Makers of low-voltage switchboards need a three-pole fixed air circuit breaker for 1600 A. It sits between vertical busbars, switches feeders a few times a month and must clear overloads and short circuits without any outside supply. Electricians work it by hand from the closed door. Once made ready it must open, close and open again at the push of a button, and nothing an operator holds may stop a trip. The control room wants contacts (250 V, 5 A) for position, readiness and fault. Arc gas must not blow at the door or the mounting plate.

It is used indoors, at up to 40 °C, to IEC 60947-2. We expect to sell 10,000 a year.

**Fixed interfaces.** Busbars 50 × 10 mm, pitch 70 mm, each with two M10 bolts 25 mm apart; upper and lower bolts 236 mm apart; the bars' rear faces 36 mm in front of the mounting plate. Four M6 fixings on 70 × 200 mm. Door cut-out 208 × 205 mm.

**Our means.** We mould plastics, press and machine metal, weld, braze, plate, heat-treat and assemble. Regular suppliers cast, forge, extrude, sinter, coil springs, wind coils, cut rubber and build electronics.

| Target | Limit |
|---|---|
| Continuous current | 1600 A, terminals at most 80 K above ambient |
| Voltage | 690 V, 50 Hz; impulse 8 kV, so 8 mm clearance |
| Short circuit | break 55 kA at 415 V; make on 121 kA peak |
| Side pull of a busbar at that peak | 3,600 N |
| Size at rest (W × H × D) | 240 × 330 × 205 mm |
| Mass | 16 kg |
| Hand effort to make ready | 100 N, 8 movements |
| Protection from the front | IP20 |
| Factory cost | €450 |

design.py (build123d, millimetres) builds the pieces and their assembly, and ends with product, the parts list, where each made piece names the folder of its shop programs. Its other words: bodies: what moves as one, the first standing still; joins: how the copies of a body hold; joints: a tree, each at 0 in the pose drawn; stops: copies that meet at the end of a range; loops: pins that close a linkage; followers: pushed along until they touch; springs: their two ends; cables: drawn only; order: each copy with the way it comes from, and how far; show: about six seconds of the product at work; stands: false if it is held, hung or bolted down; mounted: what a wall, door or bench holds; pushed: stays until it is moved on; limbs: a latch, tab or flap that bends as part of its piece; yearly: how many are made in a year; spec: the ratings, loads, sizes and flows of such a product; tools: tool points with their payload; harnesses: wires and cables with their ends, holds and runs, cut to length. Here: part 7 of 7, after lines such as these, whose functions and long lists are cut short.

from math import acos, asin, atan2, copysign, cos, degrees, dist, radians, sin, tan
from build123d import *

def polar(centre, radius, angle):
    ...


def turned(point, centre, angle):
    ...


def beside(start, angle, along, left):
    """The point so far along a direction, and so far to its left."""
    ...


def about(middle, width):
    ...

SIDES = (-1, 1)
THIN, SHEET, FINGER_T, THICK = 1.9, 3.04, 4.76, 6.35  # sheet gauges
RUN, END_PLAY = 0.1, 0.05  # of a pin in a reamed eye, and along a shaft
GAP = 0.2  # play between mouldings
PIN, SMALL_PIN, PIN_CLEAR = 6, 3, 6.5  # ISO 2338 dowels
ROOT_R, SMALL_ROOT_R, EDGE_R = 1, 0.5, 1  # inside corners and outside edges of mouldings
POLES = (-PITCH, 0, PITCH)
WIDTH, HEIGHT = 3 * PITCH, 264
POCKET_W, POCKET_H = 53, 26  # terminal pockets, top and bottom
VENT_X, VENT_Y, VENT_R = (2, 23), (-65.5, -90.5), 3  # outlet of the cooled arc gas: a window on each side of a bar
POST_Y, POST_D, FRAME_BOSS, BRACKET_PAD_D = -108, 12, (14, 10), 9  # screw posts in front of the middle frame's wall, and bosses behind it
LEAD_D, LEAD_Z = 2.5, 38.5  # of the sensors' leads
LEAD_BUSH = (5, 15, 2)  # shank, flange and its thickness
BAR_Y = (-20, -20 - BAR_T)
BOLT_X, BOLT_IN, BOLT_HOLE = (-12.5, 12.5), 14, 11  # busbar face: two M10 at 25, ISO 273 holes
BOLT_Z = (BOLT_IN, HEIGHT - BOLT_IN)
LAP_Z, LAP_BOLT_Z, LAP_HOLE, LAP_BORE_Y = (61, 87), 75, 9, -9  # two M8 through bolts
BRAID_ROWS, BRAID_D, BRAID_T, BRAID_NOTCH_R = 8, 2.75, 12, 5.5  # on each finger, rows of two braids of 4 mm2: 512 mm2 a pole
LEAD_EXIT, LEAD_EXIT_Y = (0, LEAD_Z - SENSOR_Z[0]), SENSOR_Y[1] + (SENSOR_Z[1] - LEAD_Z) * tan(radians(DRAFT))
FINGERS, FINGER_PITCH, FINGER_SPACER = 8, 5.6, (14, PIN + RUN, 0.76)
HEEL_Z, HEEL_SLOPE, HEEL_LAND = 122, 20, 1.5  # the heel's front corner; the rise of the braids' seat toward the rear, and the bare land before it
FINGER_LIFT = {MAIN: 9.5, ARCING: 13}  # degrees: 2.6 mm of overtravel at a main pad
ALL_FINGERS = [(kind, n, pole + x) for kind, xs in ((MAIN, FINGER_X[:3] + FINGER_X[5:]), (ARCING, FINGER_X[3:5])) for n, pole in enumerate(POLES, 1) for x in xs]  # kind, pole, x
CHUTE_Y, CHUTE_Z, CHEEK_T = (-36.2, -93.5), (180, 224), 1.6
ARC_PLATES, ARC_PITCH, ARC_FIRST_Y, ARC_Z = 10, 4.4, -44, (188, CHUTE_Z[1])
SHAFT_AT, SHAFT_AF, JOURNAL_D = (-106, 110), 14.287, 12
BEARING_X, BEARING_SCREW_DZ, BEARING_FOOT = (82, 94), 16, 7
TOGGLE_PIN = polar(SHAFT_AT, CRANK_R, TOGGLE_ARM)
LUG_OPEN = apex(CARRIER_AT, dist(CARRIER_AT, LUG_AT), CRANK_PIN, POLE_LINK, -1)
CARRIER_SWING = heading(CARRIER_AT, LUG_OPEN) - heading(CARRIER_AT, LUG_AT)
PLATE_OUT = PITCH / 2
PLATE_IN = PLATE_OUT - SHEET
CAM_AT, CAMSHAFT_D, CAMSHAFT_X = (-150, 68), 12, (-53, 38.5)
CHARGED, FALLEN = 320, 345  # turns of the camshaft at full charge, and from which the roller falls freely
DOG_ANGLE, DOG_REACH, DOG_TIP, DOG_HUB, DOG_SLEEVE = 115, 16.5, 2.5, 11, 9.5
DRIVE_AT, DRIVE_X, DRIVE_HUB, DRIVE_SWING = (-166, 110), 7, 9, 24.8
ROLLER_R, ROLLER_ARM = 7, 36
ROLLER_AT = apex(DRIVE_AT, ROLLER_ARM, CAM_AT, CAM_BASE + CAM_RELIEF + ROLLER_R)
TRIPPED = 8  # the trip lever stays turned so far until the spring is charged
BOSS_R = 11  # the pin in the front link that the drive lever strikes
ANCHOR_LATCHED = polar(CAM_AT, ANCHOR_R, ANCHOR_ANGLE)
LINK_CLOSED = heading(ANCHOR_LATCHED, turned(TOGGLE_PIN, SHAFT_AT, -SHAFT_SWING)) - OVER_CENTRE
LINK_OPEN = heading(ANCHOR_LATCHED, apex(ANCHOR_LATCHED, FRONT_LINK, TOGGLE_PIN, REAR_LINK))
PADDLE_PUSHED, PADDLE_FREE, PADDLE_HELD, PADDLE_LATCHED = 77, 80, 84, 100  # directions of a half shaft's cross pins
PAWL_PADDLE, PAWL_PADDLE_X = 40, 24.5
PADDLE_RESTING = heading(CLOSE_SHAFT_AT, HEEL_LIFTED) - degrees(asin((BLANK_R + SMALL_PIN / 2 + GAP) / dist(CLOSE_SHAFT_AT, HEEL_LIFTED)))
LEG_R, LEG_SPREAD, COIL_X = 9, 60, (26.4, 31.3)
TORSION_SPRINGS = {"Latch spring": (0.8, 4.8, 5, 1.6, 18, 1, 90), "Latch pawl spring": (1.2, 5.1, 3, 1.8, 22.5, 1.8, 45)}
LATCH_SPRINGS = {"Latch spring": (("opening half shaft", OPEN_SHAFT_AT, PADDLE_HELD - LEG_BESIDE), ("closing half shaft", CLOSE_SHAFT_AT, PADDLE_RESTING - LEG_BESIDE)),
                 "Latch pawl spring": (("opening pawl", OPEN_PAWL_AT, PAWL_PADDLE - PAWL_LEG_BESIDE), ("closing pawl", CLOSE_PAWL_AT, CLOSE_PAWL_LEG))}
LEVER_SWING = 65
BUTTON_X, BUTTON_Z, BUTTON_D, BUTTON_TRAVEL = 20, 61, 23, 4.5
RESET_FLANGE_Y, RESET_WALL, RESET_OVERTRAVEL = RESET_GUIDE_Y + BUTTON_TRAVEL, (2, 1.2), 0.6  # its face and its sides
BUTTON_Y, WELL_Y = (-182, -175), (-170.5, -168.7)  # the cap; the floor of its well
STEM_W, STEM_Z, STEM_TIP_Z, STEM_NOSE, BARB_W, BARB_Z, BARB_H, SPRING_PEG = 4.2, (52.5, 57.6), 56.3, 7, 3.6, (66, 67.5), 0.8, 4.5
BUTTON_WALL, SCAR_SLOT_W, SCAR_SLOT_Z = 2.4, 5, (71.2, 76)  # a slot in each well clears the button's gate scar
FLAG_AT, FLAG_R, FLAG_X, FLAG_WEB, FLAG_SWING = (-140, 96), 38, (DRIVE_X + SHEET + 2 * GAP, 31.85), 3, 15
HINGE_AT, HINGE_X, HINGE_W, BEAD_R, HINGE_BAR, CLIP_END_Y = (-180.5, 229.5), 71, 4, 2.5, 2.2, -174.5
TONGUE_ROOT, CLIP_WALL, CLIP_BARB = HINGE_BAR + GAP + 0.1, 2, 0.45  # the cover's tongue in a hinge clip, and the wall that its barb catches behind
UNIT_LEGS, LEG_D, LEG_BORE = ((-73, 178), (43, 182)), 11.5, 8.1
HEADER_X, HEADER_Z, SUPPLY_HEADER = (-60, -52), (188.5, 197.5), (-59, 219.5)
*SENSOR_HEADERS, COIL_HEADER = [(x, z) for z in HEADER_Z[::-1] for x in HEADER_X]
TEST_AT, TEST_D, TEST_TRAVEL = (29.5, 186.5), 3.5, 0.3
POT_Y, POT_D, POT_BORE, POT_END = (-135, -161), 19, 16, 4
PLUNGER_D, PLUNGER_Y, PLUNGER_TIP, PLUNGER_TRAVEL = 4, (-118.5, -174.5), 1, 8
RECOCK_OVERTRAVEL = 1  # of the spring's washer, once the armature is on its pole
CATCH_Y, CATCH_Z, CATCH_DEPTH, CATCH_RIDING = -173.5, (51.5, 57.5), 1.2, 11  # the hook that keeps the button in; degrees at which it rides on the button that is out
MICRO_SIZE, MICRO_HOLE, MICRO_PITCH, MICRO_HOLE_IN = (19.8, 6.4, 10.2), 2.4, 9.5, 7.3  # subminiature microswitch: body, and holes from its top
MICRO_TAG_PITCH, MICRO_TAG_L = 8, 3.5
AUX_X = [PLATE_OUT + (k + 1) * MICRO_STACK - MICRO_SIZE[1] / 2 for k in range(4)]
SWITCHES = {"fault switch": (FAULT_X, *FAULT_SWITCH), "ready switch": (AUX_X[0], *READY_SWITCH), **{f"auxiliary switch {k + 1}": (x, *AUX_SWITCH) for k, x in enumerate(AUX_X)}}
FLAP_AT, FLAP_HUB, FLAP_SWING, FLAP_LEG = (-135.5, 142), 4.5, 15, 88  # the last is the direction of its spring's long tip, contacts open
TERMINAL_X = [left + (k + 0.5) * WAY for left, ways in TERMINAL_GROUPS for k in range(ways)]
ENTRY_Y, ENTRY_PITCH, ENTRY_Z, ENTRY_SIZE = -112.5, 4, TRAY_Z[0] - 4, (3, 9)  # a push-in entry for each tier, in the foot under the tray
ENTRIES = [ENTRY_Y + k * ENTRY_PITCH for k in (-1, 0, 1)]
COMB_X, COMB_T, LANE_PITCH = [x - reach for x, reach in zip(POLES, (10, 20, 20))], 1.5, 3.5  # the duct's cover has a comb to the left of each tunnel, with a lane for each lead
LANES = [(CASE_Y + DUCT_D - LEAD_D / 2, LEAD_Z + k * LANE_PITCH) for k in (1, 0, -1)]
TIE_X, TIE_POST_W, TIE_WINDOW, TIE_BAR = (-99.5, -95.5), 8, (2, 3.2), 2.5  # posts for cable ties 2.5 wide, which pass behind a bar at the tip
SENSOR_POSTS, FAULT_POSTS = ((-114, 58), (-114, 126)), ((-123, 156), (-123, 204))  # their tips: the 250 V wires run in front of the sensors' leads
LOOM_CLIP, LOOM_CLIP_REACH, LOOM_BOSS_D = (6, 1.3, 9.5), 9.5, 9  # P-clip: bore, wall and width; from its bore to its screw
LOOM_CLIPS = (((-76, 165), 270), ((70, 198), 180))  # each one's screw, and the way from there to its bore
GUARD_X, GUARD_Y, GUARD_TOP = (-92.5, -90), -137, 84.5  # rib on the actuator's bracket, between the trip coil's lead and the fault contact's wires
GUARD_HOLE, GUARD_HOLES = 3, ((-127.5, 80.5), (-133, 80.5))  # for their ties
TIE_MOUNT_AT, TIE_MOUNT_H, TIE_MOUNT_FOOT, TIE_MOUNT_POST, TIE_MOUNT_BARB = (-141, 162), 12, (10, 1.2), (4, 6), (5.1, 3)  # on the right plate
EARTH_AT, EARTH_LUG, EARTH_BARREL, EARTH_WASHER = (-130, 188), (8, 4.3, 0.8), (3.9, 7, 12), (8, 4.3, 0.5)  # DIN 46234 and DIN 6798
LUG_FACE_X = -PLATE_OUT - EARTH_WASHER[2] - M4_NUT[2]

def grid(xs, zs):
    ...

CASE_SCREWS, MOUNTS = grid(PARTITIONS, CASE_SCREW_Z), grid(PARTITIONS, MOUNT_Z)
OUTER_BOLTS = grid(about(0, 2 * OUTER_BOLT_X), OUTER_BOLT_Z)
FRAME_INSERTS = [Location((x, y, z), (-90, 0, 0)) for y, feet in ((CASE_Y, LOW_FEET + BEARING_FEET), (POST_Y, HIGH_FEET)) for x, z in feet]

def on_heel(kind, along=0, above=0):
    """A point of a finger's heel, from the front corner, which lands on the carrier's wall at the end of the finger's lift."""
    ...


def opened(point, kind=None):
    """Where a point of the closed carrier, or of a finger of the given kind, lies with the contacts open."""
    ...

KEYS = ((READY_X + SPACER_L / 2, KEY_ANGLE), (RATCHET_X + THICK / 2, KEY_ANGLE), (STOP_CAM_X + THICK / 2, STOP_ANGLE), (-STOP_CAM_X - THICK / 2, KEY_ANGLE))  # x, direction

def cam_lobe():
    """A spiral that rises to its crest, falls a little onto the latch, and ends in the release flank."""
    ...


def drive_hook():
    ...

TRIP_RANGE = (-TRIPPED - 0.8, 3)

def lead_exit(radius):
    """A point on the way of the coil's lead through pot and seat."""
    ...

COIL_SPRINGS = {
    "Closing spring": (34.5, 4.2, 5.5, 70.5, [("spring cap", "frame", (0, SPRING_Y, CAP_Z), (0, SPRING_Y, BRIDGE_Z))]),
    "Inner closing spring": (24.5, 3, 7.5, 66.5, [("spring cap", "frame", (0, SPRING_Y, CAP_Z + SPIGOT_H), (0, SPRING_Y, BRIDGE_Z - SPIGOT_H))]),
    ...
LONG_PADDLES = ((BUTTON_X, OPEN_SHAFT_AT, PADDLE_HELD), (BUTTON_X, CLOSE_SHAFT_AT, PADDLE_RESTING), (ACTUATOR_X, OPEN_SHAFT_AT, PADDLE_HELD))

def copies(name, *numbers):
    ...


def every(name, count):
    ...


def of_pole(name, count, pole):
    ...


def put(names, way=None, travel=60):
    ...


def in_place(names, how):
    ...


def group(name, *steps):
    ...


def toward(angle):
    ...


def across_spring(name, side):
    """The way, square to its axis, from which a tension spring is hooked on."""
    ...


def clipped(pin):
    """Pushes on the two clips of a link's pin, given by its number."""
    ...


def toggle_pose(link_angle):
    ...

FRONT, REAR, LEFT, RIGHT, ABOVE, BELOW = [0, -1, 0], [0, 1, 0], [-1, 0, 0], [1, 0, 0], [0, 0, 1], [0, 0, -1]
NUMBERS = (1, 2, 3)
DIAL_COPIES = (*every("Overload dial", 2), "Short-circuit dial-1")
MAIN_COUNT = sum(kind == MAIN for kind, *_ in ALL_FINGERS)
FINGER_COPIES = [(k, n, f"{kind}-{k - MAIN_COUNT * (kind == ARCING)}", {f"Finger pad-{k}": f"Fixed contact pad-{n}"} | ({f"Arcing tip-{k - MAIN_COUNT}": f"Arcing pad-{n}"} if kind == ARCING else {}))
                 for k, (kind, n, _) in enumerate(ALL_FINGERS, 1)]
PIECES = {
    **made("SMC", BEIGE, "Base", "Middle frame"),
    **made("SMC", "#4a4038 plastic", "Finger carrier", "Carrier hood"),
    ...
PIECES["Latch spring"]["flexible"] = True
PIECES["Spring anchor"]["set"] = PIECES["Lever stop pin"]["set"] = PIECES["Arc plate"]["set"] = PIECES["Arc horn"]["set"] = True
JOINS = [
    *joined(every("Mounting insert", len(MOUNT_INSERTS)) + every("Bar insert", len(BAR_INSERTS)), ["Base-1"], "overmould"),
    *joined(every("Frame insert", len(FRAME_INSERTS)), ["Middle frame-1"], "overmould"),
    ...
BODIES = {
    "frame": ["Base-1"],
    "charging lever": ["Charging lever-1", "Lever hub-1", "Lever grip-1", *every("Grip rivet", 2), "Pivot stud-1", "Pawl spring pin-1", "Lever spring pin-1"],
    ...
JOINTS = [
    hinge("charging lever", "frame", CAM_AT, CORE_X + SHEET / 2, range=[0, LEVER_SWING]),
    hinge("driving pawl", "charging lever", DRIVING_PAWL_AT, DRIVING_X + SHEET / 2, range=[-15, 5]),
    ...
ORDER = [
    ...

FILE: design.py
    *[step for n in NUMBERS for step in (
        group(f"moving contact {n}",
              put(f"Finger carrier-{n}"), put(f"Pole link-{n}", FRONT), put(f"Carrier pin-{n}", RIGHT), clipped(5 + n),
              *[put(names, toward(CARRIER_SWING)) for names in ([*of_pole("Contact spring", FINGERS - 2, n), *of_pole("Arcing spring", 2, n)],
                                                                [f"@finger {k}" for k, pole, *_ in FINGER_COPIES if pole == n], of_pole("Finger spacer", FINGERS - 1, n))],
              put(f"Finger spindle-{n}", RIGHT), put(f"Carrier hood-{n}", toward(CARRIER_SWING)), put(f"Hood pin-{n}", RIGHT)),
        put([f"@moving contact {n}", f"Braid-{n}"], FRONT),  # the braids come welded to their fingers
        group(f"arc chute {n}", put(f"Chute cheek-{2 * n - 1}"), put([*of_pole("Arc plate", ARC_PLATES, n), f"Arc horn-{n}"], RIGHT), put(f"Chute cheek-{2 * n}", RIGHT)),
        put(f"@arc chute {n}", FRONT, 90),
        group(f"filter {n}", put(f"Filter frame-{n}"), *[put(f"{layer}-{n}", BELOW) for layer in ("Metal filter", "Filter screen", "Diffuser")]),
        put(f"@filter {n}", FRONT, 90))],
    put(every("Braid washer", 6), toward(195)),
    put(every("Braid bolt", 6), FRONT),
    *[put(every(name, 12), FRONT, 110) for name in ("Terminal washer", "Terminal sleeve", "Terminal bolt")],
    put(every("Outer sleeve", len(OUTER_BOLTS)), FRONT),
    group("middle frame", put("Middle frame-1"), put(every("Frame insert", len(FRAME_INSERTS)), FRONT), put(every("Carrier damper", 6), REAR)),
    put("@middle frame", FRONT, 100),
    *[put(every(f"Case {name}", len(CASE_SCREWS)), way, 80) for name, way in (("nut", REAR), ("washer", FRONT), ("screw", FRONT))],
    *[put(every(f"Outer {name}", len(OUTER_BOLTS)), way, 100) for name, way in (("nut", REAR), ("washer", FRONT), ("screw", FRONT))],
    put("Duct cover-1", FRONT),
    group("pole shaft", put("Pole shaft-1"), *[put(name, RIGHT, 180) for name in ("Crank-1", "Recock crank-1", *copies("Crank", 2, 3, 6, 4, 5))], put("Opening spring pin-1", RIGHT),
          put("Shaft bearing-1", LEFT), put("Shaft bearing-2", RIGHT)),
    put("@pole shaft", FRONT),
    put(every("Bearing screw", 4), FRONT),
    put(copies("Link pin", 2, 3), LEFT, 16), put("Link pin-1", RIGHT, 16), *[clipped(n) for n in NUMBERS],
    group("opening latch", put("Pawl shaft-1"), put("Opening pawl-1", RIGHT), put("Opening half shaft-1", BELOW), put("Opening paddle-1", LEFT)),
    group("spring pack", put("Spring bridge-1"), *[put(name, BELOW) for name in ("Spring guide-1", "Inner closing spring-1", "Closing spring-1", "Spring cap-1")]),
    group("closing buffer", put("Buffer bridge-1"), put("Closing buffer-1", FRONT), put("Buffer plate-1", FRONT)),
    group("right plate", put("Right side plate-1"), put("Spring anchor-1", RIGHT), put(["Camshaft bush-2", "Contact flag-1", *every("Latch spring", 2), *every("Latch pawl spring", 2)], LEFT),
          put(["Closing pawl-1", "Pivot stud-4"], LEFT), put(["Latch stud-1", "Pawl spring pin-4"], LEFT)),
    group("interlock", put("Closing interlock-1"), put(["Closing link-1", "Pawl spring pin-3"], RIGHT), put("Pivot stud-5", RIGHT)),
    *[group(f"roller {n}", put(f"Cam roller-{n}"), put(f"Needle bearing-{n}", RIGHT)) for n in (1, 2)],
    # Toggle and levers are pressed together on the bench, with an anvil behind each pin
    group("toggle", put("Front toggle link-1"), *[put(names, RIGHT) for names in (["Toggle pin-2", "Link pin-5"], "Rear toggle link-1", "Front toggle link-2")], clipped(5)),
    group("drive lever", put("Drive lever-1"), *[put(names, RIGHT) for names in (every("Roller pin", 2), ["@roller 1", "@roller 2"], "Drive lever-2")]),
    group("trip lever", put("Trip lever-1"), put(["Toggle pin-1", "Latch pin-1"], RIGHT)),
    group("mechanism",
          put("Left side plate-1"), put(["Lever stop pin-1", "Spring anchor-2"], LEFT),
          put(["Camshaft bush-1", "Spring flag-1", "Pivot bar-1", "Pillar-1", "Earth screw-1"], RIGHT, 90), put("Pillar screw-1", LEFT),
          *[put(f"Earth {name}", LEFT) for name in ("washer-1", "nut-1", "lug-1", "washer-2", "nut-2")],
          put(["Camshaft-1", "Pivot stud-3", "Lever spacer-1"], RIGHT, 100), put("Key-4", toward(KEYS[3][1]), 10),
          *[put(names, RIGHT, 100) for names in ("Stop cam-2", "Camshaft spacer-1", "@trip lever")],
          put("Long key-1", toward(DOG_ANGLE), 10),
          *[put(names, RIGHT, 100) for names in (
              "Overrun dog-1", ["@drive lever", "@toggle", "Charging cam-1"],  # toggle and cam lie between the drive lever's plates, and go on with it
              "@spring pack", "@opening latch", "Closing half shaft-1", "Overrun dog-2", "Trip lever-2", "@closing buffer")],
          put("Key-1", toward(KEYS[0][1]), 10), put("Cross pin-1", toward(PAWL_PADDLE + 180), 20), put("Ready cam-1", RIGHT), put("@interlock", RIGHT),
          *[put(f"Long cross pin-{n}", toward(angle + 180)) for n, (*_, angle) in enumerate(LONG_PADDLES[:2], 1)], put("Key-3", toward(KEYS[2][1]), 10),
          put("Stop cam-1", RIGHT), put("Trip lever spring-1", across_spring("Trip lever spring", 1)), put("@right plate", RIGHT), put("Pillar screw-2", RIGHT),
          put(copies("Shaft clip", 5, 6), FRONT, 4), put(copies("Shaft clip", 1, 2, 3, 4, 7, 8), FRONT, 10), put("Camshaft clip-2", FRONT), put("Interlock spring-1", LEFT, 10)),
    put("@mechanism", FRONT),
    put(every("Mechanism screw", 4), FRONT, 90),
    put("Link pin-4", LEFT, 45), clipped(4),
    put("Buffer pin-1", RIGHT, 90),
    put("Opening buffer-1", RIGHT, 90),
    put("Opening spring-1", across_spring("Opening spring", -1)),
    *[put(name, RIGHT, 90) for name in ("Flap spring-1", "Switch flap-1", "Flap stud-1", "Tie mount-1")],
    *[put(names, RIGHT, 90) for n in range(2, len(SWITCHES) + 1) for names in (f"Switch insulator-{n - 1}", [f"Microswitch-{n}", f"Microswitch key-{n}"])],
    put([*every("Switch screw", 2), *every("Short switch screw", 2)], RIGHT, 90),
    put("Key-2", toward(KEYS[1][1]), 20),
    put("Ratchet wheel-1", LEFT, 90),
    put("Ratchet pawl-2", LEFT, 90),
    put(["Pivot stud-2", "Pawl spring-2"], LEFT, 90),
    put("Pawl spring pin-2", LEFT, 90),
    group("charging lever", put("Charging lever-1"), put("Lever hub-1", LEFT), put(["Lever grip-1", "Ratchet pawl-1"], RIGHT), put([*every("Grip rivet", 2), "Pivot stud-1", "Pawl spring-1"], RIGHT),
          put("Pawl spring pin-1", RIGHT), put("Lever spring pin-1", LEFT)),
    put("@charging lever", LEFT, 90),
    put("Lever spring-1", across_spring("Lever spring", 1)),
    put("Camshaft clip-1", FRONT),
    put("Long cross pin-3", toward(PADDLE_HELD + 180)),
    group("trip coil", put("Bobbin-1"), in_place("Trip coil-1", "wound")),
    group("plunger", put("Plunger-1"), put("Armature-1", FRONT)),
    group("actuator", put("Actuator bracket-1"), *[put(name, FRONT, 70) for name in ("Actuator pot-1", "@trip coil", "@plunger", "Actuator pole-1", "Holding magnet-1", "Pot washer-1", "Pot screw-1")],
          put(["Armature spring-1", "Plunger spring-1", "Reset spring-2"], REAR), put("Plunger washer-1", REAR), put("Plunger clip-1", LEFT, 6),
          put("Recock lever-1", REAR), put("Recock pin-1", RIGHT)),
    put("@actuator", FRONT, 90),
    put(copies("Fixing screw", 1, 2), FRONT, 100),
    put(["Microswitch-1", "Microswitch key-1"], LEFT), put(every("Microswitch screw", 2), LEFT),
    put("Reset rocker-1", FRONT), put("Rocker pin-1", ABOVE), put("Plunger clip-2", LEFT, 6),
    # The control terminals are wired while the trip unit is still out of the way
    put("Terminal tray-1", ABOVE),
    put(copies("Fixing screw", 5, 6), FRONT, 100),
    *[put([f"Control terminal-{n}", f"Terminal pushers-{n}"], ABOVE) for n in range(1, len(TERMINAL_X) + 1)],
    *[put(every(name, len(LOOM_CLIPS)), FRONT) for name in ("Loom clip", "Loom clip washer")],
    put(every("Loom clip screw", len(LOOM_CLIPS)), FRONT, 100),
    group("trip board", put("Trip board-1"), *[put([f"Dial switch-{n}", dial], FRONT) for n, dial in zip(NUMBERS, DIAL_COPIES)], put(["Test switch-1", "Test key-1"], FRONT),
          put([*every("Status LED", 3), "Test socket-1"], FRONT)),
    group("trip unit", put("Trip unit case-1"), put("@trip board", REAR), put("Trip unit back-1", REAR), put(every("Trip unit screw", 4), REAR, 80)),
    put("@trip unit", FRONT, 90),
    put(copies("Fixing screw", 3, 4), FRONT, 100),
    put("Reset spring-1", FRONT), put("Reset button-1") | {"path": [[-CATCH_DEPTH - RUN, 0, 0], [0, -20, 0]]},  # its lug goes behind the rocker's hook
    group("cover", put("Front cover-1"), put("Counter blank-1", REAR, 100), put(every("Button spring", 2), FRONT), put(["Open button-1", "Close button-1"], FRONT, 80)),
    put("@cover", FRONT, 110),
    put(every("Cover screw", 4), FRONT, 100),
    put(["Left bay blank-1", "Right bay blank-1"], FRONT),
    group("window", put("Window-1"), put("Window rail-1", FRONT)),
    put("@window", FRONT),
    put(every("Hinge clip", 2)) | {"path": [[0, HINGE_AT[0] - CLIP_END_Y - 1, 0], [0, 0, -CLIP_BARB], [0, -20, 0]]},  # its barb dips under the window's bar
    put("Left side panel-1", LEFT), put("Right side panel-1", RIGHT),
]


def touching(sketch, centre, radius, blocked, free):
    """The value at which a roller or pin, whose centre moves with it, just clears the sketch."""
    face = sketch.face()
    for _ in range(13):
        value = (blocked + free) / 2
        blocked, free = (value, free) if face.distance_to((*centre(value), 0)) < radius else (blocked, value)
    return round(free, 2)

def cam_pose(turn):
    """The camshaft at a turn, and the drive lever with its roller on the cam."""
    lift = touching(Pos(CAM_AT) * cam_lobe(), lambda angle: turned(turned(ROLLER_AT, DRIVE_AT, angle), CAM_AT, -turn), ROLLER_R, 0, DRIVE_SWING)
    return {"camshaft": turn, "drive lever": lift}


def closing_pose(turn):
    """As the roller falls off the cam, the drive lever's nose throws the toggle straight."""
    lift = cam_pose(turn + 2)["drive lever"]

    def boss(angle):
        return turned(polar(ANCHOR_LATCHED, BOSS_R, angle), DRIVE_AT, -lift)

    return cam_pose(turn) | toggle_pose(touching(drive_hook(), boss, PIN / 2 + GAP, LINK_OPEN, LINK_CLOSED))


STROKE, LOST = 60, 1.5  # of the camshaft at each pull; of the lever before its pawl bites
KICKED, KICKED_LINK = 2.5, 27  # turn of the trip lever at which the toggle's heel meets the pivot bar; direction of the front link once the lever is tripped
CHARGE_AND_CLOSE = [
    *[step for start in range(0, CHARGED, STROKE) for step in (
        *[{"move": {"charging lever": STROKE + LOST + turn - min(start + STROKE, CHARGED), **cam_pose(turn)}, "seconds": 0.1, "steady": True} for turn in range(start + 20, min(start + STROKE, CHARGED) + 1, 20)],
        {"move": {"charging lever": 0}, "seconds": 0.2})],
    {"move": {"trip lever": -TRIPPED, "pole shaft": 0}, "seconds": 0.2},
    {"move": {"opening half shaft": PADDLE_LATCHED - PADDLE_HELD}, "seconds": 0.1},
    {"move": {"close button": BUTTON_TRAVEL, "closing half shaft": PADDLE_PUSHED - PADDLE_RESTING}, "seconds": 0.3},
    *[{"move": closing_pose(turn), "seconds": 0.04, "steady": True} for turn in (*range(330, FALLEN, 2), 360)],
    {"move": {"close button": 0, "closing half shaft": -1, **toggle_pose(LINK_CLOSED)}, "seconds": 0.4},
]
SHOW = [
    *CHARGE_AND_CLOSE,
    {"move": {"window": -110}, "seconds": 0.5},
    {"move": {"dial 1": 108, "dial 3": -72}, "seconds": 0.3},
    {"move": {"test key": TEST_TRAVEL, "plunger": PLUNGER_TRAVEL}, "seconds": 0.2},  # trip test: the reset button pops out
    {"move": toggle_pose(LINK_CLOSED) | {"trip lever": KICKED - TRIPPED}, "seconds": 0.05, "steady": True},
    {"move": toggle_pose(KICKED_LINK - TRIPPED) | {"trip lever": 0, "plunger": 0}, "seconds": 0.1, "steady": True},
    {"move": {"trip lever": 0, "toggle": 0, **{f"finger {k}": 0 for k, *_ in FINGER_COPIES[MAIN_COUNT:]}}, "seconds": 0.15, "steady": True},
    {"move": {"test key": 0, "window": 0, "opening half shaft": 0, "reset rocker": CATCH_RIDING}, "seconds": 0.5},
    {"move": {"open button": BUTTON_TRAVEL, "reset button": -RESET_OVERTRAVEL}, "seconds": 0.3},
    {"move": {"open button": 0, "opening half shaft": 0, "reset button": 0, "reset rocker": 0}, "seconds": 0.2},
]


# ---- Wiring
CASE_CLOSED, ACTUATOR_MOUNTED, TRAY_FILLED = "Outer screw-1", "Fixing screw-1", f"Control terminal-{len(TERMINAL_X)}"  # steps of the order
FAULT_WAY, SUPPLY_WAY, EARTH_WAY, READY_WAY, AUX_WAYS = 2, 7, 9, 12, (13, 14, 15, 16)  # control terminals, from the left
CONTROL_WIRE, COIL_WIRE, EARTH_WIRE, SENSOR_CABLE = "AWG20 PTFE 600 V", "AWG26 PTFE", "1.5 mm2 PTFE green-yellow", "4xAWG26 FEP cable, twisted star quad"
CONTACT_AMPS, COIL_AMPS, SUPPLY_AMPS, TRANSFORMER_AMPS, SIGNAL_AMPS = 5, 0.16, 0.16, 0.08, 0.001
CONTACT_TAGS = {"COM": "black", "NO": "red", "NC": "white"}  # from the key's end of a switch, and from a terminal's lowest tier
CONTACT_BUNDLE_D, FORK_REACH = 3, 8  # of a contact's three wires; from the clip to where the contacts' wires part
LOOP_Y, LOOP_RISE, SUPPLY_LOOP_R = -122, 6, 11  # service loops behind the trip unit
SENSOR_BOWS = (305, 150, 235)  # degrees from +x in plan: between their posts the sensors' leads lie side by side, away from the pole shaft's end
# Free lengths, from each end or hold to the next
SENSOR_RUNS = ((53, 41, 68.5, 43, 95), (62, 60, 42, 68.5, 43, 100), (62, 70, 60, 44, 68.5, 43, 90))
COIL_RUNS, FAULT_RUNS, READY_RUNS, SUPPLY_RUN, EARTH_RUN = (34, 46, 42, 92), (28, 78, 48.5, 34), (36, 45), 90, 40
AUX_RUNS, TERMINAL_RUNS = (40, 36, 33, 31), (33, 30, 29, 30, 33)


def run(start, lengths, *stations):
    """An end or hold, and each further one after its free length; a station that is a list brings the points that lead to it."""
    return [start, *[part for length, station in zip(lengths, stations, strict=True) for part in (length, *(station if isinstance(station, list) else [station]))]]


def tie(copy, point, along, **more):
    return {"tie": copy, "at": list(point), "along": along, **more}


def post_ties(posts, d, **more):
    return {f"post {(SENSOR_POSTS + FAULT_POSTS).index((y, z)) + 1}": tie("Middle frame-1", (sum(TIE_X) / 2, y - d / 2, z), ABOVE, **more) for y, z in posts}


def in_clip(n):
    (point, way), (bore, wall, _) = LOOM_CLIPS[n - 1], LOOM_CLIP
    (x, z), (dx, dz) = polar(point, LOOM_CLIP_REACH, way), polar((0, 0), 1, 270 - way)
    return {"by": f"Loom clip-{n}", "at": [x, POST_Y - wall - bore / 2, z], "along": [dx, 0, dz], "after": f"Loom clip screw-{n}"}


def at_header(n, **more):
    """Plugged in while the trip unit is held 45 in front of its place."""
    return {"board": "Trip board-1", "ref": f"J{n}", **more}


def service_loop(header):
    """Up along the frame and forward to the plug."""
    x, z = header
    return [[x, ENTRY_Y, UNIT_LEGS[0][1]], [x, LOOP_Y, z + LOOP_RISE], "plug"]


def at_terminal(n):
    """A ferrule for each entry in the terminal's foot."""
    x = TERMINAL_X[n - 1]
    return {"on": f"Control terminal-{n}", "by": "ferrule", "at": [x, ENTRY_Y, ENTRY_Z], "out": BELOW, "row": REAR, "after": TRAY_FILLED,
            "pins": {str(pin): [x, y, ENTRY_Z] for pin, y in enumerate(ENTRIES, 1)}}


def at_switch(n, out=None):
    x, top, way = list(SWITCHES.values())[n - 1]
    return {"on": f"Microswitch-{n}", "by": "solder", "at": [x, *beside(top, way, -MICRO_SIZE[2] - MICRO_TAG_L, 0)], "out": out or toward(way + 180),
            "row": toward(way + 90), "pitch": MICRO_TAG_PITCH}


def contact_wires(name, way):
    return [[f"{name} {tag}", f"{name}.{pin}", f"X{way}.{pin}", f"{CONTROL_WIRE} {colour}", CONTACT_AMPS] for pin, (tag, colour) in enumerate(CONTACT_TAGS.items(), 1)]


def sensor_harness(n):
    """Potted into its sensor, and tested with it; the plug goes through the tunnel as the middle frame is put on.
    The three leads share their ties, and fill the clip together with the trip coil's."""
    combs = {f"comb {k}": {"by": "Duct cover-1", "at": [COMB_X[k - 1], *LANES[n - 1]], "along": LEFT, "after": "Duct cover-1"} for k in range(n, 0, -1)}
    holds = combs | post_ties(SENSOR_POSTS, LEAD_D, after=ACTUATOR_MOUNTED) | {"clip": in_clip(1)}
    past_bearing = [*polar(holds["post 2"]["at"][:2], LEAD_D, SENSOR_BOWS[n - 1]), SHAFT_AT[1] - BEARING_SCREW_DZ]
    cores = ((f"SENSE{n}", "white", SIGNAL_AMPS), ("MID", "blue", SIGNAL_AMPS), (f"CT{n}A", "red", TRANSFORMER_AMPS), (f"CT{n}B", "black", TRANSFORMER_AMPS))
    return {"name": f"Sensor L{n}", "after": CASE_CLOSED,
            "ends": {"sensor": {"on": f"Sensor housing-{n}", "by": "lead", "at": [POLES[n - 1], LEAD_EXIT_Y - LEAD_BUSH[2], LEAD_Z], "out": FRONT},
                     "plug": at_header(n, keyed=f"marker sleeve L{n}; the three inputs are alike")},
            "holds": holds,
            "runs": [run("sensor", SENSOR_RUNS[n - 1], *combs, "post 1", [past_bearing, "post 2"], "clip", service_loop(SENSOR_HEADERS[n - 1]))],
            "cables": [{"kind": SENSOR_CABLE, "d": LEAD_D, "from": "sensor", "to": "plug",
                        "cores": [[net, str(pin), str(pin), colour, amps] for pin, (net, colour, amps) in enumerate(cores, 1)]}]}


def coil_harness():
    """Comes with the coil, and gets its plug's housing once it is threaded through pot and bracket."""
    (start, out), (y, _), (post_y, post_z) = lead_exit((POT_BORE - 3 * GAP) / 2), GUARD_HOLES[0], SENSOR_POSTS[1]
    past_bearing = [sum(GUARD_X) / 2, post_y - 3 * LEAD_D, SHAFT_AT[1]]
    return {"name": "Trip coil", "after": ACTUATOR_MOUNTED,
            "ends": {"coil": {"on": "Trip coil-1", "by": "lead", "at": list(start), "out": out}, "plug": at_header(4, fitted_in_place=True)},
            "holds": {"guard": tie("Actuator bracket-1", (sum(GUARD_X) / 2, y, GUARD_TOP + LEAD_D / 2), REAR),
                      "post 2": tie("Middle frame-1", (TIE_X[1], post_y - LEAD_D / 2, post_z), ABOVE), "clip": in_clip(1)},
            "runs": [{"via": run("coil", COIL_RUNS, "guard", [past_bearing, "post 2"], "clip", service_loop(COIL_HEADER)), "cover": "sleeve"}],
            "wires": [[net, f"coil.{pin}", f"plug.{pin}", f"{COIL_WIRE} {colour}", COIL_AMPS] for pin, (net, colour) in enumerate((("COIL+", "red"), ("COIL-", "black")), 1)]}


def fault_harness():
    """Soldered to its switch on the bench. The sleeve is a second insulation where it passes the trip unit's leads."""
    terminal, (y, z), (first, *sleeved, last) = f"X{FAULT_WAY}", GUARD_HOLES[1], FAULT_RUNS
    posts = post_ties(FAULT_POSTS, CONTACT_BUNDLE_D)
    return {"name": "Fault contact", "after": "Microswitch screw-1",
            "ends": {"FAULT": at_switch(1), terminal: at_terminal(FAULT_WAY)},
            "holds": {"guard": tie("Actuator bracket-1", (GUARD_X[0] - CONTACT_BUNDLE_D, y - GUARD_HOLE, z), ABOVE), **posts},
            "runs": [["FAULT", first, "guard"], {"via": run("guard", sleeved, *posts), "cover": "grey sleeve"}, ["post 4", last, terminal]],
            "wires": contact_wires("FAULT", FAULT_WAY)}


def signalling_harness():
    """Soldered to its five switches on the bench. The ready contact's wires leave their tags sideways, and are dressed in front of the switch flap."""
    auxiliary = {f"AUX{k}": way for k, way in enumerate(AUX_WAYS, 1)}
    contacts, ready, clip = {"READY": READY_WAY} | auxiliary, at_switch(2, RIGHT), in_clip(2)
    (clip_x, clip_y, clip_z), (_, tag_y, tag_z), x = clip["at"], ready["at"], PLATE_OUT + TIE_MOUNT_H + CONTACT_BUNDLE_D / 2
    forks = {name: {"at": [clip_x, clip_y, z], "along": ABOVE} for name, z in zip(("lower fork", "upper fork"), about(clip_z, 2 * FORK_REACH))}
    past_flap = [[x, tag_y - CONTACT_BUNDLE_D / 2, z] for z in (tag_z + CONTACT_BUNDLE_D, FLAP_AT[1] + LEG_R)]
    return {"name": "Auxiliary contacts", "after": "Switch screw-1",
            "ends": {"READY": ready} | {name: at_switch(n) for n, name in enumerate(auxiliary, 3)} | {f"X{way}": at_terminal(way) for way in contacts.values()},
            "holds": {"mount": tie("Tie mount-1", (x, *TIE_MOUNT_AT), ABOVE), "clip": clip, **forks},
            "runs": [{"via": ["READY", READY_RUNS[0], *past_flap, "mount"], "dressed": True}, ["mount", READY_RUNS[1], "lower fork", FORK_REACH, "clip", FORK_REACH, "upper fork"],
                     *[[name, length, "lower fork"] for name, length in zip(auxiliary, AUX_RUNS)],
                     *[["upper fork", length, f"X{way}"] for way, length in zip(contacts.values(), TERMINAL_RUNS)]],
            "wires": [wire for name, way in contacts.items() for wire in contact_wires(name, way)]}


def supply_harness():
    """Its service loop lies to the left, over the cover's well."""
    terminal, (x, z) = f"X{SUPPLY_WAY}", SUPPLY_HEADER
    loop = [[*polar((x - SUPPLY_LOOP_R, LOOP_Y), SUPPLY_LOOP_R, angle), z] for angle in (90, 180, 270)]
    return {"name": "Auxiliary supply", "after": TRAY_FILLED,
            "ends": {terminal: at_terminal(SUPPLY_WAY), "plug": at_header(5)},
            "runs": [{"via": [terminal, SUPPLY_RUN, *loop, "plug"], "cover": "twisted"}],
            "wires": [[net, f"{terminal}.{tier}", f"plug.{pin}", f"{CONTROL_WIRE} {colour}", SUPPLY_AMPS] for net, tier, pin, colour in (("+24V", 1, 1, "brown"), ("GND", 2, 3, "blue"))]}


def earth_harness():
    (y, z), (barrel_d, _, end), terminal = EARTH_AT, EARTH_BARREL, f"X{EARTH_WAY}"
    return {"name": "Earth", "after": "Earth lug-1",
            "ends": {"stud": {"on": "Earth screw-1", "drawn": "Earth lug-1", "by": "ring M4", "at": [LUG_FACE_X - barrel_d / 2, y, z + end], "out": ABOVE},
                     terminal: at_terminal(EARTH_WAY)},
            "runs": [["stud", EARTH_RUN, terminal]],
            "wires": [["PE", "stud.1", f"{terminal}.1", EARTH_WIRE]]}


def braid(k, kind, x, row):
    """From the pressed end up to a finger's heel. The sloping seat bows it toward the rear, where it has room; closed, it bends on 10 mm or more."""
    start, heel = BAR_Y[1] - BRAID_T + (row + 0.5) * BRAID_T / BRAID_ROWS, opened(on_heel(kind, HEEL_LAND + (row + 0.5) * BRAID_D), kind)
    return {"d": BRAID_D, "finish": "copper", "through": [["frame", [x, start, LAP_Z[1]], ABOVE], [f"finger {k}", [x, *heel], toward(90 + HEEL_SLOPE + CARRIER_SWING - FINGER_LIFT[kind])]]}


product = {
    "name": "Three-pole fixed air circuit breaker, 1600 A",
    "yearly": 10000,
    "pieces": PIECES,
    "bodies": BODIES,
    "joins": JOINS,
    "joints": JOINTS,
    "loops": [
        {"between": ["rear link", "pole shaft"], "at": [0, *TOGGLE_PIN], "axis": RIGHT},
        *[{"between": [f"pole link {n}", f"carrier {n}"], "at": [x, *LUG_OPEN], "axis": RIGHT} for n, x in zip(NUMBERS, POLES)],
    ],
    "followers": [
        {"joint": "driving pawl", "between": ["Ratchet pawl-1", "Ratchet wheel-1"], "toward": 1},
        {"joint": "holding pawl", "between": ["Ratchet pawl-2", "Ratchet wheel-1"], "toward": 1},
        {"joint": "drive lever", "between": ["Cam roller-1", "Charging cam-1"], "toward": -1},
        {"joint": "spring cap", "between": ["Spring cap-1", "Cam roller-2"], "toward": -1},
        {"joint": "closing pawl", "between": ["Closing pawl-1", "Stop cam-1"], "toward": 1},
        {"joint": "opening pawl", "between": ["Opening pawl-1", "Latch pin-1"], "toward": 1},
        {"joint": "opening half shaft", "between": ["Long cross pin-3", "Plunger-1"], "pushed": True},
        {"joint": "opening half shaft", "between": ["Opening paddle-1", "Open button-1"], "pushed": True},
        {"joint": "closing interlock", "between": ["Closing interlock-1", "Ready cam-1", "Long cross pin-1", "Opening spring pin-1"], "toward": -1},
        {"joint": "closing link", "between": ["Closing link-1", "Close button-1", "Ready cam-1"], "toward": -1},
        {"joint": "closing half shaft", "between": ["Long cross pin-2", "Closing link-1"], "pushed": True},
        *[{"joint": f"finger {k}", "between": list(pair), "toward": -1} for k, *_, pads in FINGER_COPIES[:MAIN_COUNT] for pair in pads.items()],
        *[{"joint": f"finger {k}", "between": list(pair), "pushed": True} for k, *_, pads in FINGER_COPIES[MAIN_COUNT:] for pair in pads.items()],  # first at the tip, then at the main pad
        {"joint": "spring flag", "between": ["Spring flag-1", "Stop cam-2"], "toward": 1},
        {"joint": "contact flag", "between": ["Contact flag-1", "Opening spring pin-1"], "pushed": True},
        {"joint": "switch flap", "between": ["Switch flap-1", "Crank-4"], "toward": 1},
        {"joint": "recock lever", "between": ["Recock lever-1", "Recock crank-1"], "toward": 1},
        {"joint": "spring washer", "between": ["Plunger washer-1", "Recock lever-1"], "toward": 1},
        {"joint": "reset rocker", "between": ["Reset rocker-1", "Plunger clip-2"], "pushed": True},
        {"joint": "reset button", "between": ["Reset button-1", "Reset rocker-1"], "toward": 1},
        *[{"joint": name, "between": [f"Microswitch key-{n}", presser], "toward": 1}
          for n, (name, presser) in enumerate(zip(SWITCHES, ("Reset rocker-1", "Closing interlock-1", *["Switch flap-1"] * len(AUX_X))), 1)],
    ],
    "stops": [
        *[{"joint": "charging lever", "at": end, "between": ["Charging lever-1", "Lever stop pin-1"]} for end in (0, LEVER_SWING)],
        *[{"joint": "trip lever", "at": end, "between": ["Trip lever-1", "Pawl shaft-1"]} for end in TRIP_RANGE],
        {"joint": "drive lever", "at": 0, "between": ["Drive lever-1", "Buffer plate-1"]},
        {"joint": "pole shaft", "at": 0, "between": ["Crank-6", "Opening buffer-1"]},
        {"joint": "toggle", "at": toggle_pose(LINK_CLOSED)["toggle"], "between": ["Toggle pin-2", "Trip lever-1"]},  # past centre, where the opening spring holds it
        *[{"joint": f"finger {k}", "at": 0, "between": [blade, f"Finger carrier-{n}"]} for k, n, blade, _ in FINGER_COPIES[MAIN_COUNT:]],
        {"joint": "contact flag", "at": FLAG_SWING, "between": ["Contact flag-1", "Camshaft bush-2"]},
        {"joint": "switch flap", "at": FLAP_SWING, "between": ["Switch flap-1", f"Microswitch key-{len(SWITCHES)}"]},
        *[{"joint": f"{name.lower()} button", "at": end, "between": [part, "Front cover-1"]}
          for name in ("Open", "Close") for end, part in ((0, f"{name.lower()} button barb"), (BUTTON_TRAVEL, f"{name} button-1"))],
        {"joint": "plunger", "at": 0, "between": ["Armature-1", "Actuator pole-1"]},
        {"joint": "plunger", "at": PLUNGER_TRAVEL, "between": ["Armature-1", "Actuator pot-1"]},
        {"joint": "spring washer", "at": RECOCK_OVERTRAVEL, "between": ["Plunger washer-1", "Plunger clip-1"]},
        {"joint": "window", "at": 0, "between": ["Window-1", "Front cover-1"]},
    ],
    "springs": [
        *[{"copy": f"{name}-{k + 1}", "from": [first, a], "to": [second, b]} for name, (*_, fitted) in COIL_SPRINGS.items() for k, (first, second, a, b) in enumerate(fitted)],
        *[{"copy": f"{name}-{k}", "from": ["frame", [PLATE_OUT, *polar(centre, LEG_R, angle + LEG_SPREAD)]], "to": [body, [tip_x, *polar(centre, LEG_R, angle)]]}
          for name, (*_, tip_x, _, _) in TORSION_SPRINGS.items() for k, (body, centre, angle) in enumerate(LATCH_SPRINGS[name], 1)],
        {"copy": "Flap spring-1", "from": ["frame", [PLATE_IN, *polar(FLAP_AT, LEG_R, FLAP_LEG + LEG_SPREAD)]],
         "to": ["switch flap", [PLATE_IN + PLATE_OUT - TORSION_SPRINGS["Latch pawl spring"][4], *polar(FLAP_AT, LEG_R, FLAP_LEG)]]},
    ],
    "limbs": [{"name": f"{name.lower()} button barb", "of": f"{name} button-1", "box": [[-STEM_W, BUTTON_WALL + SMALL_ROOT_R, BARB_Z[0] - BUTTON_Z - 0.5], [STEM_W, 17, BARB_Z[1] - BUTTON_Z + 1]],
               "at": [side * BUTTON_X, BUTTON_Y[0] + BUTTON_WALL + SMALL_ROOT_R, sum(BARB_Z) / 2], "axis": LEFT, "range": [0, 4]} for name, side in zip(("Open", "Close"), SIDES)],
    # Main circuit, from the busbars, 690 V 1600 A: upper terminal, fixed pad, eight fingers, sixteen bare braids from each, lower terminal.
    "cables": [braid(k, kind, column, row) for k, (kind, _, x) in enumerate(ALL_FINGERS, 1) for column, row in grid(about(x, FINGER_T / 2), range(BRAID_ROWS))],
    # Trip unit supply, from the sensors' transformers, 16 V 80 mA, working from 160 A in three poles or 320 A in one: one four-core lead a pole to J1 to J3, which also brings the measuring signal.
    # Trip coil, from the trip unit's capacitor, 15 V 0.16 A at first, for 10 ms: two wires to J4.
    # Auxiliary supply, from the switchboard, 24 V DC 20 mA, and 0.16 A during a trip: a twisted pair from control terminal 7 to J5.
    # Auxiliary contacts, in the switchboard's circuits, 250 V 5 A: three wires from each to the tiers of control terminals 13 to 16.
    # Ready-to-close contact, in the switchboard's circuit, 250 V 5 A: three wires to the tiers of control terminal 12.
    # Fault contact, in the switchboard's alarm circuit, 250 V 5 A: three wires to the tiers of control terminal 2.
    # Protective earth of the mechanism, which carries the 250 V switches and the charging lever, 1.5 mm2: one wire to control terminal 9.
    # The switchboard fuses each of its circuits with 6 A at most. The other control terminals are spare, for the optional motor and the closing, shunt-trip and undervoltage coils.
    "harnesses": [*[sensor_harness(n) for n in NUMBERS], coil_harness(), fault_harness(), signalling_harness(), supply_harness(), earth_harness()],
    "order": ORDER,
    "show": SHOW,
    "stands": False,
    "mounted": ["Base-1"],
    "spec": {
        "volts": 690, "amps": 1600, "hz": 50, "ka": 55, "bil_kv": 8, "watts_lost": 200, "cooling": "AN", "ip": "IP20", "size": [WIDTH, 183, 299.5],
        "grams": 14000,
        "mates": [*[[f"{name} terminal-{n}", "lug M10", [x + BOLT_X[0], BAR_Y[1], z], FRONT] for name, z in zip(("Lower", "Upper"), BOLT_Z) for n, x in zip(NUMBERS, POLES)],
                  *[[insert, "M6"] for insert in every("Mounting insert", 4)]],
        "loads": [{"joint": "charging lever", "newtons": 200},
                  {"on": "Upper terminal-2", "newtons": 3600, "way": RIGHT, "at": [0, BAR_Y[1], BOLT_Z[1]]}],  # of a busbar at 121 kA peak, supported 200 away
        "flows": [{"of": "arc gas", "bar": 5, "in": [0, -60, CHUTE_Z[0] + 6], "out": [sum(VENT_X) / 2, sum(VENT_Y) / 2, HEIGHT - POCKET_H - 1]}],
        "swap": {"pull": FRONT, "grip": "Middle frame-1", "release": "terminal bolts and mounting screws", "live": False, "tools": True},
    },
}
